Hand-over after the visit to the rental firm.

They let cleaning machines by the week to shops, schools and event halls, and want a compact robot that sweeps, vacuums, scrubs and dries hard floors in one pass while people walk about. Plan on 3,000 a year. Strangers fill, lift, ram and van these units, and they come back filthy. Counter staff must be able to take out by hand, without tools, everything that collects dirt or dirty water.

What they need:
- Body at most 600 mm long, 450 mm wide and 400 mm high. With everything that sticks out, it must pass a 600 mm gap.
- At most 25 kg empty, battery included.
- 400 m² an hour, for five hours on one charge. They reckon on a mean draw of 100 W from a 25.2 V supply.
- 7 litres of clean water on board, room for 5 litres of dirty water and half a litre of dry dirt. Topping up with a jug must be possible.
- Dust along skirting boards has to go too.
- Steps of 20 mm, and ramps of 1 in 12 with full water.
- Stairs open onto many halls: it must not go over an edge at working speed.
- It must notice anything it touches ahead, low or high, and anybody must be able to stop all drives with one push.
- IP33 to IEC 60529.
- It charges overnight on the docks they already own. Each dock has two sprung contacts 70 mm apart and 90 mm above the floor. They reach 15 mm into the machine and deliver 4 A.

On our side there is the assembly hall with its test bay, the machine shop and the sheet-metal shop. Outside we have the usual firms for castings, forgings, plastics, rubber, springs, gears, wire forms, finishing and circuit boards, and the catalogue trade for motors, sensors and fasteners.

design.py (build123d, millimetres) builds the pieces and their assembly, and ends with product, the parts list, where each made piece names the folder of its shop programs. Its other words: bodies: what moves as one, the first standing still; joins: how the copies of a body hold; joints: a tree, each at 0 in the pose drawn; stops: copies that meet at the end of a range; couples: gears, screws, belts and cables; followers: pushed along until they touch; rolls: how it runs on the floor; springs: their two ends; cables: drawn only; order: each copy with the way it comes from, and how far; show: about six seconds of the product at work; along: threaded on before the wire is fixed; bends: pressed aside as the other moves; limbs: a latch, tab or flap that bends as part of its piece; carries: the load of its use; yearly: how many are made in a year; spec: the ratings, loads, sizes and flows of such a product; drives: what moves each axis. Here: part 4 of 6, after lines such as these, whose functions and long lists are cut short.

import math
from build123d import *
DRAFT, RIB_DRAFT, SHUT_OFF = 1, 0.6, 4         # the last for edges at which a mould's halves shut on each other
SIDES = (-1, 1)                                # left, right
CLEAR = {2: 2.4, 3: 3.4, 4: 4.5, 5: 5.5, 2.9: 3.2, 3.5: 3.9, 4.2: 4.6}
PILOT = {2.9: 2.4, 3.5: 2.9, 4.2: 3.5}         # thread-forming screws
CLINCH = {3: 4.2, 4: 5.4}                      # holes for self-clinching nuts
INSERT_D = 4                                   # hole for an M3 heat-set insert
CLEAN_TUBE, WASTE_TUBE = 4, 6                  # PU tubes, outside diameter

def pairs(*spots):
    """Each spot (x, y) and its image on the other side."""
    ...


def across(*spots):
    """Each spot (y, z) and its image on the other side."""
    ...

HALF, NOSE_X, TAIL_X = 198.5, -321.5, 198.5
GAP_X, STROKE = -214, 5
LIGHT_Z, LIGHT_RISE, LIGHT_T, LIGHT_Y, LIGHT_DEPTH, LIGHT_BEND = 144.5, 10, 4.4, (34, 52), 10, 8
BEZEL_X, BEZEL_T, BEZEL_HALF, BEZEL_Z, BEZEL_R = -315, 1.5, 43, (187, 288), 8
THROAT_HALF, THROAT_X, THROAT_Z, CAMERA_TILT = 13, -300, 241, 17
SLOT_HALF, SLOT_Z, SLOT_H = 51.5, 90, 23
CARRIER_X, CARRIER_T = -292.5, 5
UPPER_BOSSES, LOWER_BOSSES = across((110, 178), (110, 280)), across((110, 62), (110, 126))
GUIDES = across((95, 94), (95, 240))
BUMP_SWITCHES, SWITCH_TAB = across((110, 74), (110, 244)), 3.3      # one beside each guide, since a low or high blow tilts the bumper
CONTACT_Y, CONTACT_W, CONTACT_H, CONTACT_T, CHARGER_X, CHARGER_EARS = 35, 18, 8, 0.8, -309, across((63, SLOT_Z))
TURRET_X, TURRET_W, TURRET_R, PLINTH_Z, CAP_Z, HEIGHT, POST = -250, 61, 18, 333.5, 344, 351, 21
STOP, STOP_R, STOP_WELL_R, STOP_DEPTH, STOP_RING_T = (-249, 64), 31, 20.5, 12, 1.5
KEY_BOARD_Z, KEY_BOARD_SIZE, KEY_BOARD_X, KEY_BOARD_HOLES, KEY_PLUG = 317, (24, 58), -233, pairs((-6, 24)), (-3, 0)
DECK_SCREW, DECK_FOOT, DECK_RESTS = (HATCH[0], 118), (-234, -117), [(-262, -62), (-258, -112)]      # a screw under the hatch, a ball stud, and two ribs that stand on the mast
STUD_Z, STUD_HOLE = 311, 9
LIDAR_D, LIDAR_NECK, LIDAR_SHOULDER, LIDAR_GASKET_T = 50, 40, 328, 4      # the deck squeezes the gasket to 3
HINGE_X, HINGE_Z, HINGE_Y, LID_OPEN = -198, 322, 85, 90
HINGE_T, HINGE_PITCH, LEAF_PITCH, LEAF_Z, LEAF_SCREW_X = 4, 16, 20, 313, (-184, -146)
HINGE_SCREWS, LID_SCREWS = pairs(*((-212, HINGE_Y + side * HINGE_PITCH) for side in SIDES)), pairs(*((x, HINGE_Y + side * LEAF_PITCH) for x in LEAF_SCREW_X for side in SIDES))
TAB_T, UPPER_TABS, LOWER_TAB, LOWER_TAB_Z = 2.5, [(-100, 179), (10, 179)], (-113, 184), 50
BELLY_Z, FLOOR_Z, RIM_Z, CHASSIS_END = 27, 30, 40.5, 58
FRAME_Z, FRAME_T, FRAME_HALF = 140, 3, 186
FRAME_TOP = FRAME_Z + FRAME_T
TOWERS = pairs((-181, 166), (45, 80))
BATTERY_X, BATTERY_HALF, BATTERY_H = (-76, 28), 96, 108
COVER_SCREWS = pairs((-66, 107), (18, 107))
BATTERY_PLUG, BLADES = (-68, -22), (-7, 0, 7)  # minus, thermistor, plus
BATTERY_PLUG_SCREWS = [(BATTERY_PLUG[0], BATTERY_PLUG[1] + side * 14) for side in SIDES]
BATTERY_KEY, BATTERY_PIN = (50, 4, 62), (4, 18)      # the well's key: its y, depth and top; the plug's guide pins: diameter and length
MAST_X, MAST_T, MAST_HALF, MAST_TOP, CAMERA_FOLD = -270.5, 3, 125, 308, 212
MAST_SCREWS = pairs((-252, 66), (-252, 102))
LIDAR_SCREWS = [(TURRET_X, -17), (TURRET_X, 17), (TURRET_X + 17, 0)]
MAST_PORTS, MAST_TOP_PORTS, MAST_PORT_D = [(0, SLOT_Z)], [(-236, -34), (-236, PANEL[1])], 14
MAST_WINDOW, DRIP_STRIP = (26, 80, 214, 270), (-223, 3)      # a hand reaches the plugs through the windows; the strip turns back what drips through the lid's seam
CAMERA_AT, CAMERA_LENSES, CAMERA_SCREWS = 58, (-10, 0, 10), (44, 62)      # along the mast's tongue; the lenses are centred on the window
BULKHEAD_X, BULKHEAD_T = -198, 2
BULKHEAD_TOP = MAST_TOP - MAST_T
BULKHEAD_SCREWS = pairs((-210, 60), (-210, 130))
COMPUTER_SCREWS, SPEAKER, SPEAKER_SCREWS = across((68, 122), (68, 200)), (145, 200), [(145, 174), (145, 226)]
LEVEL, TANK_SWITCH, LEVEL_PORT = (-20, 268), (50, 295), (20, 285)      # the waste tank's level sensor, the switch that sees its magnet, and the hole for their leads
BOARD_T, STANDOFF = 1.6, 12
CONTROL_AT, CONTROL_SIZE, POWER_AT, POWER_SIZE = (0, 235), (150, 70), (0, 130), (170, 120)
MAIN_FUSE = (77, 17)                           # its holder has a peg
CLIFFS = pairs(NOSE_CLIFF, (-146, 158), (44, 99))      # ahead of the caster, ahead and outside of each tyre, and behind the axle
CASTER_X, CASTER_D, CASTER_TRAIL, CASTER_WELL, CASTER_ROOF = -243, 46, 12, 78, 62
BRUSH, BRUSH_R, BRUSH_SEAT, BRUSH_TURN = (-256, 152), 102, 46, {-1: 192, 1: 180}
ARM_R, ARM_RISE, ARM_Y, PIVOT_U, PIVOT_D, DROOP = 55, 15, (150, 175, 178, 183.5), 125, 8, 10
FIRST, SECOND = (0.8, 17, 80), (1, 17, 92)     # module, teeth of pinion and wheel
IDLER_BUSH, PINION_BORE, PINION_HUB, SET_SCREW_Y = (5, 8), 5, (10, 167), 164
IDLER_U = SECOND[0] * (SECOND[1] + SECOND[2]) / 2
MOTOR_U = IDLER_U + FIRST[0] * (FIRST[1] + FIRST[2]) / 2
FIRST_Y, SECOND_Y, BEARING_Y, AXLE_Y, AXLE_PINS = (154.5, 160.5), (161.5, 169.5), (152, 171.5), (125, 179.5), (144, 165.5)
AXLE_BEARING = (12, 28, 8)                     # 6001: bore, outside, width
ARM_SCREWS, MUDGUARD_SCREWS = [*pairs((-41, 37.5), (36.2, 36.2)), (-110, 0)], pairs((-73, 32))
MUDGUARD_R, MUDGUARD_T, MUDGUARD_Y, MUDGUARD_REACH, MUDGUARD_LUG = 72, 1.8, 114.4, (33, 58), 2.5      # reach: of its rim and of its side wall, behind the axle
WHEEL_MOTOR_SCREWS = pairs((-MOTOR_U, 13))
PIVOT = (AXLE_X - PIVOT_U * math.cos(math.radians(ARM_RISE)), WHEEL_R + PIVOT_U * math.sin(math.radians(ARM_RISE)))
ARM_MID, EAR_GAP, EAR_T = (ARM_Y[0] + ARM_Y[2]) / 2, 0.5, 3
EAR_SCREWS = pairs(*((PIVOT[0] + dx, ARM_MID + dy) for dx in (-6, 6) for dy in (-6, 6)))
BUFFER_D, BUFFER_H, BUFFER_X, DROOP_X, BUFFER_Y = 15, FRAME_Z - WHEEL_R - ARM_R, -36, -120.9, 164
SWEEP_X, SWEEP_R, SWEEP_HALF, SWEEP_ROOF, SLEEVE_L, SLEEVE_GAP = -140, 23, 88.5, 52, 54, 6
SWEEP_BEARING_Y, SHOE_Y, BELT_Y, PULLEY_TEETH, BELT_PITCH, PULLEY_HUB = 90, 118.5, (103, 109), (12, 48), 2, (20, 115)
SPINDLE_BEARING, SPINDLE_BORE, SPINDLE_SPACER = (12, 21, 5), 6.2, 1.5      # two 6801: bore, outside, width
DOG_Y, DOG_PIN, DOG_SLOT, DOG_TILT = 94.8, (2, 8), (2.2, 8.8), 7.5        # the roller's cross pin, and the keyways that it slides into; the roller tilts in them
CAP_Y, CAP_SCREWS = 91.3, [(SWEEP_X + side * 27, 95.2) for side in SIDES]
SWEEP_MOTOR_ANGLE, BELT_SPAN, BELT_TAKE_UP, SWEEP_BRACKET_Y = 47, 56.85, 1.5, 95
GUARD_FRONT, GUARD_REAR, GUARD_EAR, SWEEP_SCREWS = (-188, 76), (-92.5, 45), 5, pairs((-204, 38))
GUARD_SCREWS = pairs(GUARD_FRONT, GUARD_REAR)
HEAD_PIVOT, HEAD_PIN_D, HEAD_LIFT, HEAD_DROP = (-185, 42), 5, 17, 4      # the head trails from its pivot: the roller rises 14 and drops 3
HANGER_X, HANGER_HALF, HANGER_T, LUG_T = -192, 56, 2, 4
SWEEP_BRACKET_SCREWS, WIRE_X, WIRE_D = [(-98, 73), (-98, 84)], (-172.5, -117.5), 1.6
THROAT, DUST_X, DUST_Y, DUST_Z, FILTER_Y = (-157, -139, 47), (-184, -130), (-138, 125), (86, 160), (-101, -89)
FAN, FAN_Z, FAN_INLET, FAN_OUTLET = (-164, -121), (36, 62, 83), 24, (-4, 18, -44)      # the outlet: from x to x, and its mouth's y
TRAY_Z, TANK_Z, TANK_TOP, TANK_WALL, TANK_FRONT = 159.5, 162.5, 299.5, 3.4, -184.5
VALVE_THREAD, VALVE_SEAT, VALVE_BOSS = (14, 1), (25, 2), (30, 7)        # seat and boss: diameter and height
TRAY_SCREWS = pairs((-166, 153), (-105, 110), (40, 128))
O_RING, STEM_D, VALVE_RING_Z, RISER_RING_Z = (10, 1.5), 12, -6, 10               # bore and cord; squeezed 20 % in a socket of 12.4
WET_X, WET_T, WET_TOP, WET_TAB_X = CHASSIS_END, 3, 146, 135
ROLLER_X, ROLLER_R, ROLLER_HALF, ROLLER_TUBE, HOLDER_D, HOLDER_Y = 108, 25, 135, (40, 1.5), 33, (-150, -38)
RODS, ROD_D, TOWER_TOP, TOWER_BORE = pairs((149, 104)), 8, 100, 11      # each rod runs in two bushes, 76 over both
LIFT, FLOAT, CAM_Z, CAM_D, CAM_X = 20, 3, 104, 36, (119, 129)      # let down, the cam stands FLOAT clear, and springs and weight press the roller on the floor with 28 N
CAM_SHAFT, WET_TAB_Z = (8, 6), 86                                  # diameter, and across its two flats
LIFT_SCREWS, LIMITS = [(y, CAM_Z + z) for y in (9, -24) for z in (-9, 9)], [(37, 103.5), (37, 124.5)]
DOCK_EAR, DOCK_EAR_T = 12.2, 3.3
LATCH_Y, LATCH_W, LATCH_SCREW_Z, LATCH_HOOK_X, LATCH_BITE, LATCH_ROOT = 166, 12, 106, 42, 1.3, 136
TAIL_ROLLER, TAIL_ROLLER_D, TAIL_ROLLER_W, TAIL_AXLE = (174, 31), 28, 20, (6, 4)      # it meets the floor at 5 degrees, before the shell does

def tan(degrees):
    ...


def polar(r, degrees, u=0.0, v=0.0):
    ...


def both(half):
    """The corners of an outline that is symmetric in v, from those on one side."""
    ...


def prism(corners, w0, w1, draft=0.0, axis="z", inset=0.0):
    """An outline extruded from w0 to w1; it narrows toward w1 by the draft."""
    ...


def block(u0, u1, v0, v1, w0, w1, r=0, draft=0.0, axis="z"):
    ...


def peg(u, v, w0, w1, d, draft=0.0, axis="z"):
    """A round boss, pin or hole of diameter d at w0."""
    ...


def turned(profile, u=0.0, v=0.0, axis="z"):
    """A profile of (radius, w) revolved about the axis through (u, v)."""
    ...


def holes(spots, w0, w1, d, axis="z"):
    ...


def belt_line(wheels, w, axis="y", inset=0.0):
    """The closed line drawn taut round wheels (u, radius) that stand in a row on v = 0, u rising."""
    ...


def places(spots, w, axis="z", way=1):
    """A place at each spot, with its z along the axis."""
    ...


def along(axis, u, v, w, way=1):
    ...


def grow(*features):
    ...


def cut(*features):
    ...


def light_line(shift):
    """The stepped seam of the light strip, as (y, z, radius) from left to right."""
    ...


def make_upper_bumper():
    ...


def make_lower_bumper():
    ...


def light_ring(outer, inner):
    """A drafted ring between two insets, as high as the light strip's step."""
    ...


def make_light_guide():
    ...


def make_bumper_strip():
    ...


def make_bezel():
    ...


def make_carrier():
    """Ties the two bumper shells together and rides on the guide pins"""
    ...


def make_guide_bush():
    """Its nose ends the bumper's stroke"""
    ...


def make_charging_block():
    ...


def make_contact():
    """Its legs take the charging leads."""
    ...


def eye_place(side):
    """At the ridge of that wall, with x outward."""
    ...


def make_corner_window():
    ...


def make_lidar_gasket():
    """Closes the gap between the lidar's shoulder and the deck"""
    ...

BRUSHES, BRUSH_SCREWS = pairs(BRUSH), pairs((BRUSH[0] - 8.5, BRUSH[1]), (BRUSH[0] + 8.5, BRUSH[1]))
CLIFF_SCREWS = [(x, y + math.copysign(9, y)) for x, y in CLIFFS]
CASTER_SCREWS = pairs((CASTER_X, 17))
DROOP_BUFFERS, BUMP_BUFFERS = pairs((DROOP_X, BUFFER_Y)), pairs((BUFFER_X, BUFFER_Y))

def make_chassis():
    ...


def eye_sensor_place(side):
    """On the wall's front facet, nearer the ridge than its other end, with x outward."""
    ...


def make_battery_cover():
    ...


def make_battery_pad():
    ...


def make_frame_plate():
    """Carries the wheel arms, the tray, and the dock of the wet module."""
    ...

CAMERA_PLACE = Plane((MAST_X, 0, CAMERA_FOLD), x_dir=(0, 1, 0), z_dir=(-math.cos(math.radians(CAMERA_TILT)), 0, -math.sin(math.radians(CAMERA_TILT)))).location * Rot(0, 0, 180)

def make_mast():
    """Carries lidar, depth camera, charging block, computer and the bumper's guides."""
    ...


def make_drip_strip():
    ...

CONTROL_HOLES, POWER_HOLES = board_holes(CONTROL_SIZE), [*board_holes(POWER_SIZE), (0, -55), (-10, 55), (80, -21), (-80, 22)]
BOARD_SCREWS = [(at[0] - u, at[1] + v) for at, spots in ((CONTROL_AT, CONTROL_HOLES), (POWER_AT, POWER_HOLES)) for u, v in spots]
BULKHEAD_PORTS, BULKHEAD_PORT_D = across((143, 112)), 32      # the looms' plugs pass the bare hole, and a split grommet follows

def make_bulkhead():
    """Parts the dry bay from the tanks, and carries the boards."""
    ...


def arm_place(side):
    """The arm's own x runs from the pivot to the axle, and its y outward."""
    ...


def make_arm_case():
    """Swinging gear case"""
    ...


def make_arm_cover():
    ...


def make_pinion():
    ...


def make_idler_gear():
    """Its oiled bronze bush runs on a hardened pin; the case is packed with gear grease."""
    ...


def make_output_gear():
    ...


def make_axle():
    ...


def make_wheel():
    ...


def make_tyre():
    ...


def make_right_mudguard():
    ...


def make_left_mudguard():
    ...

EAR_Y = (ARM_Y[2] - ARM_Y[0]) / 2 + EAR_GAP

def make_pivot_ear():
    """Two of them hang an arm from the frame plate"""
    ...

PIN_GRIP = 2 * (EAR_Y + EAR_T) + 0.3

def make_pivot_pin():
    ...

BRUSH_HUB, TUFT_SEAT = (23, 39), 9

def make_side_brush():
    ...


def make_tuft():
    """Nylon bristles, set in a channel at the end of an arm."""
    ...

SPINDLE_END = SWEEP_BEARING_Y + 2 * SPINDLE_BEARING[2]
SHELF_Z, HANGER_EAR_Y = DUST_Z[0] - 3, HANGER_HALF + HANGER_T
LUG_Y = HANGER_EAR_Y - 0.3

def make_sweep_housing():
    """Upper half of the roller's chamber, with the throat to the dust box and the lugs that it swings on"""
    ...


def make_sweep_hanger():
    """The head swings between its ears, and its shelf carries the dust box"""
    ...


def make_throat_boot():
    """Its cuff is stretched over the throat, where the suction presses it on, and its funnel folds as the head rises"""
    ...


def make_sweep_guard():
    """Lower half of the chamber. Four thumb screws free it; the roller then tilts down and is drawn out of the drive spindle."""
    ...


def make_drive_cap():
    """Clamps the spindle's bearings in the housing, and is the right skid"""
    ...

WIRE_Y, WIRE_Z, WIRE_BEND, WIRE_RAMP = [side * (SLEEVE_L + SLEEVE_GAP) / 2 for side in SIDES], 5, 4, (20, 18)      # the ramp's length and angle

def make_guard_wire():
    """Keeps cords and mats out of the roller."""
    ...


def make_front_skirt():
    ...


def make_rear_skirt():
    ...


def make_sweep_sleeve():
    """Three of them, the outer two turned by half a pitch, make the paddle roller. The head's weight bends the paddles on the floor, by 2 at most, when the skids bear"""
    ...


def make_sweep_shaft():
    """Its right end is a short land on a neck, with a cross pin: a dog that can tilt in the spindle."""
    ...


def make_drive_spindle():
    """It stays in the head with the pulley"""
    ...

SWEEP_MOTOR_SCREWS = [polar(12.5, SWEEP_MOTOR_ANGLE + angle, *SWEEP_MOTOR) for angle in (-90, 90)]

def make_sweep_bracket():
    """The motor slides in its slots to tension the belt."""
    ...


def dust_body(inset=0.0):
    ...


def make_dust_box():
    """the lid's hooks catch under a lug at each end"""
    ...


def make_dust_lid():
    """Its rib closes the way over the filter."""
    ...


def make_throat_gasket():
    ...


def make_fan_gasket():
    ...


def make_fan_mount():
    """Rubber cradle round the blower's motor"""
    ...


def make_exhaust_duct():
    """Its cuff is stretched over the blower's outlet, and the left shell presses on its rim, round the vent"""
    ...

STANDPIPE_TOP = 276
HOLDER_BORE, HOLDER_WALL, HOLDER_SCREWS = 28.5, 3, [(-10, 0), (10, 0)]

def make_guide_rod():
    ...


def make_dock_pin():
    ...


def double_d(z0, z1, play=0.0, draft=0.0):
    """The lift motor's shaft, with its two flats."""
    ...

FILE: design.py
TAIL_HALF = [(TAIL_AXLE[0] / 2 - 0.4, TAIL_ROLLER_W / 2 + TAIL_AXLE[1]), (TAIL_AXLE[0] / 2, TAIL_ROLLER_W / 2 + TAIL_AXLE[1] - 0.4), (TAIL_AXLE[0] / 2, TAIL_ROLLER_W / 2),
             (TAIL_ROLLER_D / 2 - 1, TAIL_ROLLER_W / 2), (TAIL_ROLLER_D / 2, TAIL_ROLLER_W / 2 - 1)]


def make_tail_roller():
    with BuildPart() as part:
        with BuildSketch(Plane.XZ):
            Polygon(*both([(0, TAIL_HALF[0][1]), *TAIL_HALF])[::-1], align=None)
        revolve(axis=Axis.Z)
    return part.part


# ---------------------------------------------------------------- circuit boards
def bare_board(size, spots):
    with BuildSketch() as sketch:
        Rectangle(*size)
        with Locations(*spots):
            Circle(1.6, mode=Mode.SUBTRACT)
    extrude(sketch.sketch, amount=BOARD_T)


def make_control_board():
    with BuildPart() as part:
        bare_board(CONTROL_SIZE, CONTROL_HOLES)
    return part.part


def make_power_board():
    with BuildPart() as part:
        bare_board(POWER_SIZE, POWER_HOLES)
        cut(peg(*MAIN_FUSE, 0, BOARD_T, 2.4))
    return part.part


def make_key_board():
    with BuildPart() as part:
        bare_board(KEY_BOARD_SIZE, KEY_BOARD_HOLES)
    return part.part


# ---------------------------------------------------------------- springs: wire, outside diameter, active coils, free and fitted length
BUMPER_SPRING = (0.8, 12, 6, 19, MAST_X - 1.5 - CARRIER_X - CARRIER_T)
ARM_SPRING = (1.6, 22, 4.5, 48, BUFFER_H)
LIFT_SPRING = (1, 12.6, 12, 65, WET_TOP - WET_T - TOWER_TOP)


def ring(outside, inside, z0, z1):
    with BuildPart() as part:
        with BuildSketch(Plane.XY.offset(z0)):
            Circle(outside / 2)
            Circle(inside / 2, mode=Mode.SUBTRACT)
        extrude(amount=z1 - z0)
    return part.part


def coil(spring):
    return ring(spring[1], spring[1] - 2 * spring[0], 0, spring[4])


def make_bumper_spring():
    return coil(BUMPER_SPRING)


def make_arm_spring():
    return coil(ARM_SPRING)


def make_lift_spring():
    return coil(LIFT_SPRING)


# ---------------------------------------------------------------- bought parts
HEADS = {2: (4, 1.6), 3: (5.6, 2.4), 4: (8, 3.1), 5: (9.5, 3.7), 2.9: (5.5, 2.4), 3.5: (6.6, 2.9), 4.2: (8, 3.5)}


def solid(*features, less=()):
    with BuildPart() as part:
        grow(*features)
        if less:
            cut(*less)
    return part.part


def make_screw(d, length):
    """Pan head: ISO 7045, or a thread-forming one with a point."""
    (head, high), tip = HEADS[d], 0.8 * d if d in PILOT else 0.12 * d
    return turned([(0, -length), (0.1 * d if d in PILOT else 0.38 * d, -length), (d / 2, tip - length), (d / 2, 0), (head / 2, 0), (head / 2, 0.5 * high), (0.32 * head, high), (0, high)])


def make_set_screw(length):
    """ISO 4026, M3."""
    return turned([(0, -length), (1.15, -length), (1.5, 0.35 - length), (1.5, 0), (0, 0)])


def make_shoulder_screw(length):
    """ISO 7379, 6 mm shoulder."""
    return turned([(0, -length - 9.5), (2.5, -length - 9.5), (2.5, -length), (3, -length), (3, 0), (5, 0), (5, 4.5), (0, 4.5)])


def make_dowel(d, length):
    return turned([(0, 0), (d / 2 - 0.3, 0), (d / 2, 0.3), (d / 2, length - 0.3), (d / 2 - 0.3, length), (0, length)])


def make_brush_screw():
    """Flat knurled thumb screw, M2 x 6. Its head stays above a 20 mm step."""
    return turned([(0, -6), (0.76, -6), (1, -5.76), (1, 0), (5, 0), (5, 2.5), (0, 2.5)])


def make_thumb_screw():
    """DIN 464, M3 x 8."""
    return turned([(0, -8), (1.15, -8), (1.5, -7.65), (1.5, 0), (3, 0), (3, 5), (6, 5), (6, 7.5), (0, 7.5)])


HEAD_PIN_GRIP = HANGER_EAR_Y + HANGER_T - LUG_Y + LUG_T + 0.2


def make_clevis_pin():
    r, groove = HEAD_PIN_D / 2, -HEAD_PIN_GRIP
    return turned([(0, groove - 2.5), (r - 0.5, groove - 2.5), (r, groove - 2), (r, groove - 0.75), (2, groove - 0.75), (2, groove), (r, groove), (r, 0), (4, 0), (4, 1.6), (0, 1.6)])


def make_strainer():
    """A mesh cup, pushed on to the foot of the suction pipe."""
    return solid(turned([(0, 10.5), (6.5, 10.5), (6.5, 21), (4.53, 21), (4.5, 18.5), (6, 18.5), (6, 11), (0, 11)]), less=[block(-7, 7, -0.5, 0.5, 11, 18).rotate(Axis.Z, angle) for angle in range(0, 180, 30)])


def bill(r, wall):
    return prism([(-r - wall, 0), (r + wall, 0), (0.1 + wall, 13), (-0.1 - wall, 13)], -2 * r, 2 * r, axis="y").intersect(peg(0, 0, 0, 13, 2 * (r + wall))).solids()[0]


def make_duckbill():
    r = (STEM_D + 5) / 2 - (STANDPIPE_TOP - TANK_Z) * tan(RIB_DRAFT)
    return solid(peg(0, 0, -7, 0, 2 * r + 2.4), bill(r, 1.2), less=[peg(0, 0, -7, 0, 2 * r), bill(r, 0)])


def make_foot_valve():
    """Its sleeve wedges in the standpipe's taper."""
    return solid(peg(0, 0, -5, 0, STEM_D + 0.5), bill(4, 1), less=[peg(0, 0, -5, 0, 8), bill(4, 0)])


def make_deck_stud():
    return turned([(0, -12.5), (1.8, -12), (3, -10.3), (3, -8.7), (2, -7.2), (2, -1.5), (4, -1.5), (4, 0), (2.1, 0), (2.1, 8), (0.5, 10), (0, 10)])


def make_stud_socket():
    """A closed grommet; the stud's ball snaps through its throat."""
    r, foot = STUD_HOLE / 2, -MAST_T
    return turned([(0, -12), (r - 1, -12), (r + 0.8, foot - 1.5), (r + 0.8, foot), (r, foot), (r, 0), (r + 2, 0), (r + 2, 1.5), (2.8, 1.5), (2.05, 0), (2.05, -4.2), (3.05, -5.7), (3.05, -7.3), (1.9, -9.2), (0, -9.8)])


def make_clip(groove, outside):
    """DIN 6799."""
    return solid(ring(outside, groove, 0, 0.7), less=[block(0, outside, 0.4 - groove / 2, groove / 2 - 0.4, 0, 0.7)])


def make_clinch_nut(d):
    body, high = {3: (6.3, 1.5), 4: (7.9, 2)}[d]
    return turned([(d / 2, -0.9), (CLINCH[d] / 2, -0.9), (CLINCH[d] / 2, 0), (body / 2, 0), (body / 2, high), (d / 2, high)])


def make_lock_nut():
    """ISO 7040, M5."""
    return solid(prism([polar(4 / math.cos(math.radians(30)), angle) for angle in range(0, 360, 60)], 0, 4.7), turned([(0, 4.7), (3.75, 4.7), (3.2, 6.2), (0, 6.2)]), less=[peg(0, 0, 0, 6.2, 5)])


def make_o_ring():
    return Solid.make_torus(sum(O_RING) / 2, O_RING[1] / 2)


def make_motor(d, length, pilot, screws, shaft):
    """A motor's case, with its face on z = 0; pilot is (diameter, height)."""
    return solid(turned([(0, -length), (d / 2 - 1.5, -length), (d / 2, 1.5 - length), (d / 2, 0), (pilot[0] / 2, 0), (pilot[0] / 2, pilot[1]), (0, pilot[1])]),
                 less=[*holes(screws, 0, -7, 3), peg(0, 0, -18, pilot[1], shaft + 0.06)])


def make_shaft(d, reach, flat=0.0, start=4):
    """A motor's moving part; its flat begins so far out from the face."""
    return solid(peg(0, 0, -17.9, reach, d), less=[block(flat - d / 2, d, -d, d, start, reach)] if flat else ())


BRUSH_REACH, LIFT_REACH = BRUSH_SEAT - BRUSH_HUB[0] - 2.4, WET_TAB_X - CAM_X[0]


def make_brush_shaft():
    """Its end is tapped M2."""
    return solid(make_shaft(4, BRUSH_REACH, 3.5), less=[peg(0, 0, BRUSH_REACH, BRUSH_REACH - 5, 2)])


def make_lift_shaft():
    """The cam sits between the ends of its flats and a clip."""
    shoulder = WET_TAB_X - CAM_X[1] - 0.2
    return solid(make_shaft(CAM_SHAFT[0], shoulder), double_d(shoulder, LIFT_REACH + 2.2), less=[ring(9, 5, LIFT_REACH, LIFT_REACH + 0.75)])


def pulley_r(teeth):
    return teeth * BELT_PITCH / (2 * math.pi) - 0.25


def make_pulley(teeth, bore):
    """GT2, flanged."""
    r, (y0, y1) = pulley_r(teeth), BELT_Y
    return solid(turned([(bore / 2, y0 - 1.4), (r + 1.8, y0 - 1.4), (r + 1.8, y0 - 0.3), (r, y0 - 0.3), (r, y1 + 0.3), (r + 1.8, y1 + 0.3), (r + 1.8, y1 + 1.4), (bore / 2, y1 + 1.4)], axis="y"),
                 less=[block(r - 0.75, r + 0.5, -0.55, 0.55, y0 - 0.3, y1 + 0.3, axis="y").rotate(Axis.Y, (k + 0.5) * 360 / teeth) for k in range(teeth)])


PULLEY_SCREW_Y, SWEEP_ROTOR = PULLEY_HUB[1] - 2.5, (3.17, 2.7)      # the motor's shaft: diameter, and across its flat


def make_roller_pulley():
    bore = SPINDLE_BEARING[0] + 0.02
    hub = along("y", 0, 0, BELT_Y[1]) * ring(PULLEY_HUB[0], bore, 0, PULLEY_HUB[1] - BELT_Y[1])
    return solid(make_pulley(PULLEY_TEETH[1], bore), hub, less=[peg(PULLEY_SCREW_Y, 0, 0, PULLEY_HUB[0], 3, axis="x")])


def make_motor_pulley():
    d, flat = SWEEP_ROTOR
    return solid(make_pulley(PULLEY_TEETH[0], d + 0.04), block(flat - d / 2 + 0.02, d / 2 + 0.5, -d / 2, d / 2, BELT_Y[0] - 1.4, BELT_Y[1] + 1.4, axis="y"))


def make_belt():
    wheels = [(0, pulley_r(PULLEY_TEETH[1])), (BELT_SPAN, pulley_r(PULLEY_TEETH[0]))]
    return Solid.extrude(Face(belt_line(wheels, BELT_Y[0], inset=-1), [belt_line(wheels, BELT_Y[0])]), (0, BELT_Y[1] - BELT_Y[0], 0))


def make_blower():
    (low, mid, top), (x0, x1, mouth) = FAN_Z, FAN_OUTLET
    return solid(peg(0, 0, low, mid, 28), peg(0, 0, mid, top, 62), block(x0, x1, mouth, 0, mid, top),
                 less=[peg(0, 0, mid + 2, top - 2, 58), block(x0 + 2, x1 - 2, mouth, 0, mid + 2, top - 2), peg(0, 0, top - 2, top, FAN_INLET), peg(0, 0, mid - 12, mid + 2, 4.06), peg(0, 0, low, low + 9, 4)])


def make_impeller():
    mid, top = FAN_Z[1:]
    return solid(peg(0, 0, mid - 11.9, mid + 3, 4), peg(0, 0, mid + 3, mid + 4.5, 50), *(block(10, 22, 8, 9, mid + 4.5, top - 4).rotate(Axis.Z, angle) for angle in range(0, 360, 40)))


def make_caster_socket():
    return solid(block(-10, 10, -23, 23, CASTER_ROOF - 5, CASTER_ROOF, 6), peg(0, 0, CASTER_ROOF, CASTER_ROOF + 20, 16),
                 less=[peg(0, 0, CASTER_ROOF - 5, CASTER_ROOF + 18, 8.06), *holes(pairs((0, 17)), CASTER_ROOF - 5, CASTER_ROOF, 4)])


def make_caster_fork():
    dome = turned([(0, 14), (23, 14), (30, 19), (35, 26), (36.5, 34), (36.5, 52), (8, 53), (8, CASTER_ROOF - 5), (4, CASTER_ROOF - 5), (4, CASTER_ROOF + 17.9), (0, CASTER_ROOF + 17.9)])
    return solid(dome.cut(peg(CASTER_TRAIL, CASTER_D / 2, -17.3, 17.3, CASTER_D + 3, axis="y")), peg(CASTER_TRAIL, CASTER_D / 2, -19, 19, 6, axis="y"))


def make_caster_wheel():
    with BuildPart() as part:
        with BuildSketch():
            with BuildLine():
                ThreePointArc((14, -17), (CASTER_D / 2, 0), (14, 17))
                Polyline((14, 17), (3.04, 17), (3.04, -17), (14, -17))
            make_face()
        revolve(axis=Axis.Y)
    return part.part


def make_lidar():
    return solid(peg(TURRET_X, 0, MAST_TOP, LIDAR_SHOULDER, LIDAR_D), peg(TURRET_X, 0, LIDAR_SHOULDER, PLINTH_Z, LIDAR_NECK), less=[peg(TURRET_X, 0, 318, PLINTH_Z, 10.06), *holes(LIDAR_SCREWS, MAST_TOP, MAST_TOP + 7, 3)])


def make_lidar_head():
    return solid(peg(TURRET_X, 0, 318.1, 334, 10), peg(TURRET_X, 0, 334, 335, 30), block(TURRET_X - 9, TURRET_X + 9, -11, 11, 335, 341, 3), peg(TURRET_X, 0, 341, 342.5, 30),
                 less=holes([(-5, 338), (5, 338)], TURRET_X - 9, TURRET_X - 7, 5, "x"))


def make_camera():
    return solid(block(-11, 11, CAMERA_AT - 21, CAMERA_AT + 21, 0, 11, 4), less=[*holes([(0, s) for s in CAMERA_SCREWS], 0, 6, 3), *holes([(0, CAMERA_AT + s) for s in CAMERA_LENSES], 10, 11, 6)])


def make_computer():
    (y, low), high = COMPUTER_SCREWS[1], COMPUTER_SCREWS[3][1]
    back = MAST_X + MAST_T
    return solid(block(-y - 6, y + 6, low - 7, high + 5, back, back + 3, 3, axis="x"), block(8 - y, y - 8, low - 7, high + 5, back, back + 18, 3, axis="x"),
                 *(block(k - 1, k + 1, low, high, back + 18, back + 25, axis="x") for k in range(-49, 50, 14)), less=holes(COMPUTER_SCREWS, back, back + 3, CLEAR[4], "x"))


def battery_blades(play=0.0):
    x, y = BATTERY_PLUG
    return [block(x - 4 - play, x + 4 + play, y + dy - 0.5, y + dy + 0.5, BELLY_Z + BATTERY_H + 0.5, BELLY_Z + BATTERY_H - 10 - 3 * play) for dy in BLADES]


def make_battery():
    """A groove down its back takes the well's key. Two funnelled holes find the plug's pins 7 before the blades reach their slots, where floating sprung contacts grip them."""
    top, (x, y), (key, deep, _), (d, long) = BELLY_Z + BATTERY_H, BATTERY_PLUG, BATTERY_KEY, BATTERY_PIN
    ways = [*holes(BATTERY_PLUG_SCREWS, top, top - long - 1, d + 0.3), *(peg(u, v, top, top - 2.5, d + 5, 45) for u, v in BATTERY_PLUG_SCREWS),
            *(block(x - 6, x + 6, y + dy - 1.6, y + dy + 1.6, top, top - 1.5, draft=36) for dy in BLADES)]
    return solid(block(*BATTERY_X, -BATTERY_HALF, BATTERY_HALF, BELLY_Z, top, 5), less=[*battery_blades(0.9), *ways, block(BATTERY_X[1] - deep, BATTERY_X[1], key - 2.5, key + 2.5, BELLY_Z, top)])


def make_battery_plug():
    (x, y), front, low = BATTERY_PLUG, BATTERY_X[0], BELLY_Z + BATTERY_H + 0.5
    r, tip = BATTERY_PIN[0] / 2, low - BATTERY_PIN[1]
    pins = [turned([(0, tip), (0.5, tip), (r, tip + 3), (r, low), (0, low)], u, v) for u, v in BATTERY_PLUG_SCREWS]
    return solid(block(x - 6, x + 6, y - 19, y + 19, low, FRAME_Z, 3), block(front - 8, x, y - 7, y + 7, low, FRAME_Z), block(front - 8, front - 1, y - 7, y + 7, low - 12, low), *battery_blades(), *pins,
                 less=holes(BATTERY_PLUG_SCREWS, FRAME_Z, FRAME_Z - 4, 3))


def make_proximity_switch():
    return solid(block(-6, 6, -4, 4, 0, SWITCH_TAB), block(-6, 6, 4, 16, 0, 11), less=[peg(0, 0, 0, SWITCH_TAB, CLEAR[3])])


def make_cliff_sensor():
    return solid(block(-6, 6, -7, 13, 0, 12, 2), less=[peg(0, 9, 0, 7, 3), peg(0, 0, 0, 1, 6)])


def make_speaker():
    return solid(block(-6, 6, -31, 31, 0, 3, 4), peg(0, 0, 0, 14, 40), less=[*holes([(0, -26), (0, 26)], 0, 3, CLEAR[3]), peg(0, 0, 14, 11, 34, 60)])


def make_stop_switch():
    floor = 2 - STOP_DEPTH
    return turned([(0, -42), (10.5, -42), (10.5, -22), (11, -22), (11, floor), (13.5, floor), (13.5, floor + 2), (5.03, floor + 2), (5.03, -20), (0, -20)])


def make_stop_mushroom():
    return turned([(0, -17), (5, -17), (5, -5), (12.5, -5), (13, -1), (11.5, 0.8), (7, 1.7), (0, 2)])


def make_rocker():
    """A sprung barb at each end catches under the panel."""
    return solid(block(-9.5, 9.5, -6.35, 6.35, -11, 0), block(-10.5, 10.5, -7.5, 7.5, 0, 2), prism([(-8.3, 2), (8.3, 2), (8.3, 5), (-8.3, 3)], -5, 5, axis="y"), block(-3.9, 3.9, -2.4, 2.4, -17, -11),
                 prism([(-10.1, -2.55), (10.1, -2.55), (9.5, -8), (-9.5, -8)], -3, 3, axis="y"))


def make_hinge_base():
    """The leaf's two tails stop on its ledge at 90 degrees, with the lid's edge 2.8 clear."""
    x, z, top = HINGE_X, HINGE_Z, MAST_TOP + HINGE_T
    return solid(block(x - 23, x + 4.5, -30, 30, MAST_TOP, top), block(x - 3, x + 3, -10, 10, top, z), block(x + 1.5, x + 4.5, -24, 24, top, z - 4.5), peg(x, z, -10, 10, 6, axis="y"), peg(x, z, -24, 24, 4, axis="y"),
                 less=holes(pairs((HINGE_SCREWS[0][0], HINGE_PITCH)), MAST_TOP, top, CLEAR[4]))


def make_hinge_leaf():
    x, z, top = HINGE_X, HINGE_Z, LEAF_Z + HINGE_T
    lug = [(x - 8, z - 1.5), (x, z - 1.5), (x + 6, z - 3), (x + 6, top - 1), (x + 10, top - 1), (x + 10, z), (x + 6, z + 2.8), (x - 8, z + 2.8)]
    lugs = [feature for side in SIDES for feature in (peg(x, z, side * 10.1, side * 24, 6, axis="y"), prism(lug, side * 10.1, side * 24, axis="y"))]
    return solid(block(x + 6, LEAF_SCREW_X[1] + 6, -26, 26, LEAF_Z, top, 2), *lugs,
                 less=[peg(x, z, -24, 24, 4.04, axis="y"), *holes([(u, v - HINGE_Y) for u, v in LID_SCREWS if v > 0], LEAF_Z, top, CLEAR[3.5])])


def make_buffer():
    return solid(peg(0, 0, 0, BUFFER_H, BUFFER_D), less=[peg(0, 0, 0, 7, 4)])


def make_pump(tube):
    ports = [(-22, 0), (-10, 0)]
    return solid(block(-38, 38, -7, 7, 0, 3, 3), block(-28, -4, -13, 13, 0, 26, 2), peg(0, 13, -4, 28, 24, axis="x"), *holes(ports, 26, 31.5, tube + 3),
                 less=[*holes([(-33, 0), (33, 0)], 0, 3, CLEAR[3]), *holes(ports, 22, 32, tube)])


def make_lift_motor():
    x = WET_TAB_X
    return solid(block(-31, 15, CAM_Z - 16, CAM_Z + 16, x, x + 25, 3, axis="x"), peg(x + 12.5, CAM_Z, -31, -62, 24, axis="y"), less=[*holes(LIFT_SCREWS, x, x + 7, 3, "x"), peg(0, CAM_Z, x, x + 18, CAM_SHAFT[0] + 0.06, axis="x")])


def make_coupling_socket():
    return turned([(WASTE_TUBE / 2, -18), (5, -18), (5, -15), (8, -15), (8, -FRAME_T), (7, -FRAME_T), (7, 0), (4.5, 0), (4.5, -13), (WASTE_TUBE / 2, -13)])


def make_elbow_socket():
    """Its poppet, which the plug holds open, shuts off the clean water as the module is drawn out."""
    return solid(turned([(0, -23), (8, -23), (8, -FRAME_T), (7, -FRAME_T), (7, 0), (0, 0)]), peg(0, -19, 0, -14, CLEAN_TUBE + 3, axis="x"),
                 less=[peg(0, 0, 0, -12.5, 9), peg(0, 0, 0, -21, 4), peg(0, -19, 0, -14, CLEAN_TUBE, axis="x")])


def make_coupling_plug(tube):
    """It floats 0.4 in the socket's lip seal, so that only the dock pins bear."""
    return turned([(2, -12), (3.2, -12), (4.1, -10), (4.1, 0), (7, 0), (7, WET_T), (9, WET_T), (9, 9), (tube / 2 + 2, 9), (tube / 2 + 2, 16), (tube / 2, 16), (tube / 2, 4), (2, 4)])


def dock_ears(z0, z1):
    return block(-5, 5, -DOCK_EAR - 3.2, DOCK_EAR + 3.2, z0, z1, 3).cut(*holes(pairs((0, DOCK_EAR)), z0, z1, CLEAR[3]))

def make_dock_socket():
    return solid(block(-17, 17, -9, 9, -16, -FRAME_T, 2), block(-15, 15, -7, 7, -FRAME_T, 0, 1), dock_ears(-FRAME_T, -FRAME_T - DOCK_EAR_T), less=[block(-12.4, 12.4, -4.4, 4.4, -10, 0, 1)])


def make_dock_plug():
    return solid(block(-17, 17, -9, 9, WET_T, 14, 2), block(-15, 15, -7, 7, 0, WET_T, 1), block(-12, 12, -4, 4, -9, 0, 1), dock_ears(WET_T, WET_T + DOCK_EAR_T))


def ring_groove(z):
    """The corners of an O-ring's groove in a stem, from below."""
    return [(STEM_D / 2, z - 1), (O_RING[0] / 2, z - 1), (O_RING[0] / 2, z + 1), (STEM_D / 2, z + 1)]


def make_tank_valve():
    """Its hexagon flange carries the gasket; the water enters by the ports over its thread."""
    r, seat, top, thread = STEM_D / 2, VALVE_SEAT[1], VALVE_BOSS[1], VALVE_THREAD[0] / 2
    body = turned([(2, -10.5), (r - 0.6, -10.5), (r, -9), *ring_groove(VALVE_RING_Z), (r, seat), (thread, seat), (thread, top), (r, top), (r, 22), (2, 22)])
    return solid(body, prism([polar(17 / math.sqrt(3), angle) for angle in range(0, 360, 60)], 0.1, seat), less=[peg(0, 0, -1, 3, 4), peg(0, top + 2, -r, r, 3, axis="x")])


def make_riser_nipple():
    r, foot = STEM_D / 2, FRAME_Z - 6 - TANK_Z
    return turned([(WASTE_TUBE / 2, foot), (5, foot), (5, 0), (r, 0), *ring_groove(RISER_RING_Z), (r, 15), (r - 1.2, 18), (WASTE_TUBE / 2, 18)])


def make_dust_filter():
    return dust_body(2.02).intersect(block(*DUST_X, *FILTER_Y, DUST_Z[0], DUST_Z[1] - 3.02)).solids()[0]


def make_grommet(hole, sheet, bore=0):
    r = hole / 2
    return turned([(bore / 2, -1.5), (r + 2, -1.5), (r + 2, 0), (r, 0), (r, sheet), (r + 0.8, sheet), (r + 0.3, sheet + 1.5), (bore / 2, sheet + 1.5)])


def make_led_strip():
    return light_ring(LIGHT_DEPTH - 1, LIGHT_DEPTH + 1.4).cut(light_ring(0, LIGHT_DEPTH)).intersect(prism([*light_line(2), *light_line(-2)[::-1]], GAP_X - 4, NOSE_X, axis="x")).solids()[0]


# ---------------------------------------------------------------- assembly
def upright(x, y=0.0, way=1, lean=0.0):
    """For a flat piece whose own x runs across the robot and whose y runs up; its z points rearward (1) or ahead (-1)."""
    return Pos(x, y, 0) * Rot(0, lean, 0) * Plane((0, 0, 0), x_dir=(0, way, 0), z_dir=(way, 0, 0)).location


ARMS = [arm_place(side) for side in SIDES]
AXLES = [arm * Rot(0, 180 / SECOND[2], 0) for arm in ARMS]
ROTORS = [arm * along("y", -MOTOR_U, 0, ARM_Y[0]) for arm in ARMS]
BRUSH_PLACES = [Pos(BRUSH[0], side * BRUSH[1], 0) * Rot(0, 0, BRUSH_TURN[side]) for side in SIDES]
SWEEP_PLACE = Pos(SWEEP_X, 0, SWEEP_R) * Rot(0, -SWEEP_MOTOR_ANGLE, 0)
SWEEP_MOTOR_PLACE = SWEEP_PLACE * along("y", BELT_SPAN, 0, SWEEP_BRACKET_Y)
SPINDLE_PLACES = [along("y", SWEEP_X, SWEEP_R, SWEEP_BEARING_Y + k * SPINDLE_BEARING[2]) for k in (0, 1)]
ROLLER_PLACE = Pos(ROLLER_X, 0, ROLLER_R)
ROLLER_MOTOR_PLACE = ROLLER_PLACE * along("y", 0, 0, HOLDER_Y[1] - HOLDER_WALL)
CAM_PLACE = Pos(0, 0, CAM_Z) * upright(CAM_X[0])
BOARD_X = BULKHEAD_X + BULKHEAD_T - STANDOFF
WINDOW_PLACE = Pos(THROAT_X, 0, THROAT_Z) * upright(0, way=-1, lean=-CAMERA_TILT) * Pos(0, 22, 0)
SWEEP_SKIRT_X = 28 - SWEEP_R * tan(RIB_DRAFT)
# Self-clinching nuts, by the sheet that they are pressed into
CLINCH_NUTS = {
    "Frame plate": places(EAR_SCREWS, FRAME_TOP) + places(TRAY_SCREWS + pairs(*UPPER_TABS), FRAME_Z, way=-1),
    "Bulkhead": places(BULKHEAD_SCREWS, FLOOR_Z + BULKHEAD_T) + places(HINGE_SCREWS, BULKHEAD_TOP - BULKHEAD_T, way=-1),
    "Mast": places(MAST_SCREWS, FLOOR_Z + MAST_T) + places([DECK_SCREW], MAST_TOP - MAST_T, way=-1) + places(CHARGER_EARS, MAST_X + MAST_T, "x") + places(COMPUTER_SCREWS, MAST_X, "x", -1),
    "Sweep bracket": places(SWEEP_BRACKET_SCREWS, BELLY_Z + 2),
    "Wet frame": places(across((LATCH_Y, LATCH_SCREW_Z)), WET_X, "x", -1),
}

if __name__ == "__main__":
    m3x6, m3x8, m4x8, m4x12, m4x16, m5x12 = (make_screw(*size) for size in ((3, 6), (3, 8), (4, 8), (4, 12), (4, 16), (5, 12)))
    st29, st35, st42, clinch = make_screw(2.9, 9.5), make_screw(3.5, 16), make_screw(4.2, 13), make_clinch_nut(4)
    pin3, bush, contact, window, proximity, buffer = make_dowel(3, 24), make_guide_bush(), make_contact(), make_corner_window(), make_proximity_switch(), make_buffer()
    arm_case, arm_cover, pinion, idler, output_gear, axle, wheel, tyre = make_arm_case(), make_arm_cover(), make_pinion(), make_idler_gear(), make_output_gear(), make_axle(), make_wheel(), make_tyre()
    ear, pivot_pin, side_brush, tuft, sleeve, wire, rod, dock_pin = make_pivot_ear(), make_pivot_pin(), make_side_brush(), make_tuft(), make_sweep_sleeve(), make_guard_wire(), make_guide_rod(), make_dock_pin()
    inner_608, outer_608, thumb_screw, insert = ring(12.5, 8, 0, 7), ring(22, 12.6, 0, 7), make_thumb_screw(), ring(INSERT_D, 3, -4, 0)
    assembly = Compound(children=[
        Location() * make_chassis(),  # Chassis-1
        Location() * make_frame_plate(),  # Frame plate-1
        *[p * st42 for p in places(TOWERS, FRAME_TOP)],  # Frame screw
        *[p * clinch for p in CLINCH_NUTS["Frame plate"]],  # Frame plate nut
        Location() * make_battery(),  # Battery-1
        Location() * make_battery_plug(),  # Battery plug-1
        *[p * m3x6 for p in places(BATTERY_PLUG_SCREWS, FRAME_TOP)],  # Battery plug screw
        Pos(sum(BATTERY_X) / 2, 0, BELLY_Z + BATTERY_H - 2) * make_battery_pad(),  # Battery pad-1
        Location() * make_battery_cover(),  # Battery cover-1
        *[p * st42 for p in places(COVER_SCREWS, BELLY_Z - 1.5, way=-1)],  # Cover screw
        Pos(CASTER_X, 0, 0) * make_caster_socket(),  # Caster socket-1
        Pos(CASTER_X, 0, 0) * make_caster_fork(),  # Caster fork-1
        Pos(CASTER_X + CASTER_TRAIL, 0, CASTER_D / 2) * make_caster_wheel(),  # Caster wheel-1
        *[p * m4x8 for p in places(CASTER_SCREWS, CASTER_ROOF + 3)],  # Caster screw
        *[Pos(x, y, FLOOR_Z) * Rot(0, 0, 180 * (y < 0)) * make_cliff_sensor() for x, y in CLIFFS],  # Cliff sensor
        *[p * m3x8 for p in places(CLIFF_SCREWS, BELLY_Z, way=-1)],  # Cliff screw
        *[eye_sensor_place(side) * block(-7.8, -1, -11.1, 11.1, 0, 24) for side in SIDES],  # Corner sensor
        *[eye_place(side) * window for side in SIDES],  # Corner window
        # wheel modules
        *[p * arm_case for p in ARMS],  # Arm case
        *[p * arm_cover for p in ARMS],  # Arm cover
        *[arm * p * st29 for arm in ARMS for p in places(ARM_SCREWS, ARM_Y[2], "y")],  # Arm screw
        *[p * make_motor(42, 37, (16, 2), pairs((0, 13)), 5) for p in ROTORS],  # Wheel motor
        *[p * Rot(0, 0, 180) * make_shaft(PINION_BORE - 0.02, PINION_HUB[1] - ARM_Y[0], 4.49, SET_SCREW_Y - ARM_Y[0] - 3) for p in ROTORS],  # Wheel rotor
        *[arm * p * m3x8 for arm in ARMS for p in places(WHEEL_MOTOR_SCREWS, ARM_Y[0] + 3, "y")],  # Wheel motor screw
        *[p * Pos(-MOTOR_U, 0, 0) * Rot(0, 180, 0) * pinion for p in ARMS],  # Pinion
        *[p * along("x", SET_SCREW_Y, 0, -MOTOR_U - 5, -1) * make_set_screw(3) for p in ARMS],  # Pinion screw
        *[p * Pos(-IDLER_U, 0, 0) * idler for p in ARMS],  # Idler gear
        *[p * along("y", -IDLER_U, 0, 0) * ring(IDLER_BUSH[1], IDLER_BUSH[0] + 0.04, FIRST_Y[0], SECOND_Y[1] + 1) for p in ARMS],  # Idler bush
        *[p * along("y", -IDLER_U, 0, ARM_Y[0]) * make_dowel(5, 26) for p in ARMS],  # Idler pin
        *[p * output_gear for p in AXLES],  # Output gear
        *[p * axle for p in AXLES],  # Axle
        *[p * along("x", y, 0, -12) * pin3 for p in AXLES for y in AXLE_PINS],  # Axle pin
        *[p * along("y", 0, 0, y) * ring(17.1, AXLE_BEARING[0], 0, AXLE_BEARING[2]) for p in ARMS for y in BEARING_Y],  # Axle bearing inner
        *[p * along("y", 0, 0, y) * ring(AXLE_BEARING[1], 17.2, 0, AXLE_BEARING[2]) for p in ARMS for y in BEARING_Y],  # Axle bearing outer
        *[p * wheel for p in AXLES],  # Wheel
        *[p * tyre for p in AXLES],  # Tyre
        *[p * along("y", 0, 0, AXLE_Y[0] - 2.5, -1) * m5x12 for p in AXLES],  # Axle screw, thread lock
        Location() * make_left_mudguard(),  # Left mudguard-1
        Location() * make_right_mudguard(),  # Right mudguard-1
        *[arm * p * st29 for arm in ARMS for p in places(MUDGUARD_SCREWS, ARM_Y[0] - MUDGUARD_LUG, "y", -1)],  # Mudguard screw
        *[Pos(PIVOT[0], side * ARM_MID, 0) * Rot(0, 0, turn) * ear for side in SIDES for turn in (0, 180)],  # Pivot ear
        *[p * m4x8 for p in places(EAR_SCREWS, FRAME_Z - EAR_T, way=-1)],  # Ear screw
        *[along("y", *PIVOT, side * (ARM_MID + EAR_Y + EAR_T), side) * pivot_pin for side in SIDES],  # Pivot pin
        *[along("y", *PIVOT, side * (ARM_MID + EAR_Y + EAR_T - PIN_GRIP - 0.72), side) * Rot(0, 0, 90 * -side) * make_clip(6, 12) for side in SIDES],  # Pivot clip
        *[p * make_arm_spring() for p in places(BUMP_BUFFERS, FRAME_Z - BUFFER_H)],  # Arm spring
        *[p * buffer for p in places(BUMP_BUFFERS, FRAME_Z, way=-1) + places(DROOP_BUFFERS, FLOOR_Z)],  # Rubber buffer
        *[p * m4x8 for p in places(BUMP_BUFFERS, FRAME_TOP) + places(DROOP_BUFFERS, BELLY_Z, way=-1)],  # Buffer screw
        # side brushes
        *[p * make_motor(25, 48, (7, 2.5), [(-8.5, 0), (8.5, 0)], 4) for p in places(BRUSHES, BRUSH_SEAT, way=-1)],  # Brush motor
        *[p * along("z", 0, 0, BRUSH_SEAT, -1) * make_brush_shaft() for p in BRUSH_PLACES],  # Brush shaft
        *[p * m3x8 for p in places(BRUSH_SCREWS, BRUSH_SEAT - 3, way=-1)],  # Brush motor screw
        *[p * side_brush for p in BRUSH_PLACES],  # Side brush
        *[p * make_brush_screw() for p in places(BRUSHES, BRUSH_HUB[0], way=-1)],  # Brush screw
        *[p * Rot(0, 0, turn) * tuft for p in BRUSH_PLACES for turn in (0, 120, 240)],  # Bristle tuft
        # sweep module and suction
        Location() * make_sweep_housing(),  # Sweep housing-1
        Location() * make_sweep_hanger(),  # Sweep hanger-1
        *[p * st42 for p in places(SWEEP_SCREWS, BELLY_Z - HANGER_T, way=-1)],  # Sweep screw
        *[along("y", *HEAD_PIVOT, side * (HANGER_EAR_Y + HANGER_T), side) * make_clevis_pin() for side in SIDES],  # Head pin
        *[along("y", *HEAD_PIVOT, side * (HANGER_EAR_Y + HANGER_T - HEAD_PIN_GRIP - 0.72), side) * Rot(0, 0, 90 * side) * make_clip(4, 9) for side in SIDES],  # Head clip
        Location() * make_throat_boot(),  # Throat boot-1
        Location() * make_sweep_guard(),  # Sweep guard-1
        *[p * insert for p in places(GUARD_SCREWS, SWEEP_R, way=-1)],  # Guard insert
        *[p * thumb_screw for p in places(GUARD_SCREWS, SWEEP_R - 2.5, way=-1)],  # Guard screw
        *[Pos(0, y, 0) * wire for y in WIRE_Y],  # Guard wire
        upright(SWEEP_X - SWEEP_SKIRT_X, way=-1, lean=-RIB_DRAFT) * make_front_skirt(),  # Front skirt-1
        upright(SWEEP_X + SWEEP_SKIRT_X, lean=RIB_DRAFT) * make_rear_skirt(),  # Rear skirt-1
        SWEEP_PLACE * make_sweep_shaft(),  # Sweep shaft-1
        SWEEP_PLACE * Pos(0, DOG_Y, -DOG_PIN[1] / 2) * make_dowel(*DOG_PIN),  # Dog pin-1
        *[SWEEP_PLACE * along("y", 0, 0, k * (SLEEVE_L + SLEEVE_GAP)) * Rot(0, 0, 23 + 30 * abs(k)) * sleeve for k in (-1, 0, 1)],  # Sweep sleeve
        along("y", SWEEP_X, SWEEP_R, -SWEEP_BEARING_Y, -1) * inner_608,  # Sweep bearing inner-1
        along("y", SWEEP_X, SWEEP_R, -SWEEP_BEARING_Y, -1) * outer_608,  # Sweep bearing outer-1
        SWEEP_PLACE * make_drive_spindle(),  # Drive spindle-1
        *[p * ring(14.9, SPINDLE_BEARING[0], 0, SPINDLE_BEARING[2]) for p in SPINDLE_PLACES],  # Spindle bearing inner
        *[p * ring(SPINDLE_BEARING[1], 15, 0, SPINDLE_BEARING[2]) for p in SPINDLE_PLACES],  # Spindle bearing outer
        along("y", SWEEP_X, SWEEP_R, SPINDLE_END) * ring(14.8, SPINDLE_BEARING[0] + 0.1, 0, SPINDLE_SPACER),  # Spindle spacer-1
        Location() * make_drive_cap(),  # Drive cap-1
        *[p * st29 for p in places(CAP_SCREWS, SWEEP_R - 2.5, way=-1)],  # Cap screw
        SWEEP_PLACE * make_roller_pulley(),  # Roller pulley-1
        SWEEP_PLACE * along("x", PULLEY_SCREW_Y, 0, PULLEY_HUB[0] / 2) * make_set_screw(4),  # Pulley screw-1
        SWEEP_PLACE * Pos(BELT_SPAN, 0, 0) * make_motor_pulley(),  # Motor pulley-1
        SWEEP_PLACE * make_belt(),  # Sweep belt-1
        Location() * make_sweep_bracket(),  # Sweep bracket-1
        *[p * clinch for p in CLINCH_NUTS["Sweep bracket"]],  # Sweep bracket nut
        *[p * m4x8 for p in places(SWEEP_BRACKET_SCREWS, SWEEP_R, way=-1)],  # Bracket screw
        SWEEP_MOTOR_PLACE * make_motor(36, 57, (13, 3.5), pairs((0, 12.5)), SWEEP_ROTOR[0]),  # Sweep motor-1
        SWEEP_MOTOR_PLACE * make_shaft(SWEEP_ROTOR[0], 15.5, SWEEP_ROTOR[1]),  # Sweep rotor-1
        *[p * m3x6 for p in places(SWEEP_MOTOR_SCREWS, SWEEP_BRACKET_Y + 2, "y")],  # Sweep motor screw
        Pos(*FAN, 0) * make_fan_mount(),  # Fan mount-1
        Pos(*FAN, 0) * make_blower(),  # Fan-1
        Pos(*FAN, 0) * make_impeller(),  # Fan impeller-1
        along("z", *FAN, BELLY_Z, -1) * m4x16,  # Fan screw-1
        Pos(*FAN, FAN_Z[2]) * make_fan_gasket(),  # Fan gasket-1
        Location() * make_exhaust_duct(),  # Exhaust duct-1
        Pos((THROAT[0] + THROAT[1]) / 2, 0, DUST_Z[0] - 3) * make_throat_gasket(),  # Throat gasket-1
        Location() * make_dust_box(),  # Dust box-1
        Location() * make_dust_filter(),  # Dust filter-1
        Location() * make_dust_lid(),  # Dust lid-1
        # dry bay
        Location() * make_bulkhead(),  # Bulkhead-1
        *[p * clinch for p in CLINCH_NUTS["Bulkhead"]],  # Bulkhead nut
        *[p * make_clinch_nut(3) for p in places(SPEAKER_SCREWS, BULKHEAD_X + BULKHEAD_T, "x")],  # Speaker nut
        along("x", *LEVEL, BULKHEAD_X + BULKHEAD_T) * block(-14, 14, -10, 10, 0, 11.4, 2),  # Level sensor-1
        along("x", *LEVEL_PORT, BULKHEAD_X) * make_grommet(MAST_PORT_D, BULKHEAD_T, 10),  # Sensor grommet-1
        along("x", *TANK_SWITCH, BULKHEAD_X + BULKHEAD_T) * block(-14, 14, -5, 5, 0, 11.4, 2),  # Tank switch-1
        *[p * m4x8 for p in places(BULKHEAD_SCREWS, BELLY_Z, way=-1)],  # Bulkhead screw
        *[p * make_grommet(BULKHEAD_PORT_D, BULKHEAD_T, 26) for p in places(BULKHEAD_PORTS, BULKHEAD_X, "x")],  # Grommet
        *[p * ring(4.2, 3, 0, STANDOFF) for p in places(BOARD_SCREWS, BULKHEAD_X + BULKHEAD_T, "x", -1)],  # Standoff
        Pos(0, 0, CONTROL_AT[1]) * upright(BOARD_X, CONTROL_AT[0], -1) * make_control_board(),  # Control board-1
        Pos(0, 0, POWER_AT[1]) * upright(BOARD_X, POWER_AT[0], -1) * make_power_board(),  # Power board-1
        *[p * m3x8 for p in places(BOARD_SCREWS, BOARD_X - BOARD_T, "x", -1)],  # Board screw
        along("x", *SPEAKER, BULKHEAD_X, -1) * make_speaker(),  # Speaker-1
        *[p * m3x8 for p in places(SPEAKER_SCREWS, BULKHEAD_X - 3, "x", -1)],  # Speaker screw
        Location() * make_mast(),  # Mast-1
        *[p * clinch for p in CLINCH_NUTS["Mast"]],  # Mast nut
        *[p * m4x8 for p in places(MAST_SCREWS, BELLY_Z, way=-1)],  # Mast screw
        *[p * make_grommet(MAST_PORT_D, MAST_T, 10) for p in places(MAST_PORTS, MAST_X, "x") + places(MAST_TOP_PORTS, MAST_TOP, way=-1)],  # Mast grommet
        Pos(DRIP_STRIP[0], 0, MAST_TOP) * make_drip_strip(),  # Drip strip-1
        Location() * make_computer(),  # Navigation computer-1
        *[p * m4x8 for p in places(COMPUTER_SCREWS, MAST_X + MAST_T + 3, "x")],  # Computer screw
        Location() * make_lidar(),  # Lidar-1
        Location() * make_lidar_head(),  # Lidar head-1
        Pos(TURRET_X, 0, LIDAR_SHOULDER) * make_lidar_gasket(),  # Lidar gasket-1
        *[p * m3x8 for p in places(LIDAR_SCREWS, MAST_TOP - MAST_T, way=-1)],  # Lidar screw
        CAMERA_PLACE * make_camera(),  # Depth camera-1
        *[CAMERA_PLACE * along("z", 0, s, -MAST_T, -1) * m3x8 for s in CAMERA_SCREWS],  # Camera screw
        Location() * make_charging_block(),  # Charging block-1
        *[Pos(0, 0, SLOT_Z) * upright(CHARGER_X - 2, side * CONTACT_Y, -1) * contact for side in SIDES],  # Charging contact
        *[p * m4x8 for p in places(CHARGER_EARS, MAST_X - 2.5, "x", -1)],  # Charger screw
        *[Pos(0, 0, z) * upright(MAST_X, y, -1) * proximity for y, z in BUMP_SWITCHES],  # Bumper switch
        *[p * m3x6 for p in places(BUMP_SWITCHES, MAST_X - SWITCH_TAB, "x", -1)],  # Switch screw
        # bumper
        *[p * bush for p in places(GUIDES, MAST_X, "x", -1)],  # Guide bush
        *[p * make_bumper_spring() for p in places(GUIDES, CARRIER_X + CARRIER_T, "x")],  # Bumper spring
        *[p * make_shoulder_screw(20) for p in places(GUIDES, MAST_X + MAST_T, "x")],  # Guide pin
        Location() * make_carrier(),  # Bumper carrier-1
        *[p * st35 for p in places(UPPER_BOSSES + LOWER_BOSSES, CARRIER_X + CARRIER_T, "x")],  # Bumper screw
        Location() * make_upper_bumper(),  # Upper bumper-1
        Location() * make_lower_bumper(),  # Lower bumper-1
        Location() * make_light_guide(),  # Light guide-1
        Location() * make_led_strip(),  # LED strip-1
        Location() * make_bumper_strip(),  # Bumper strip-1
        upright(BEZEL_X) * make_bezel(),  # Camera bezel-1
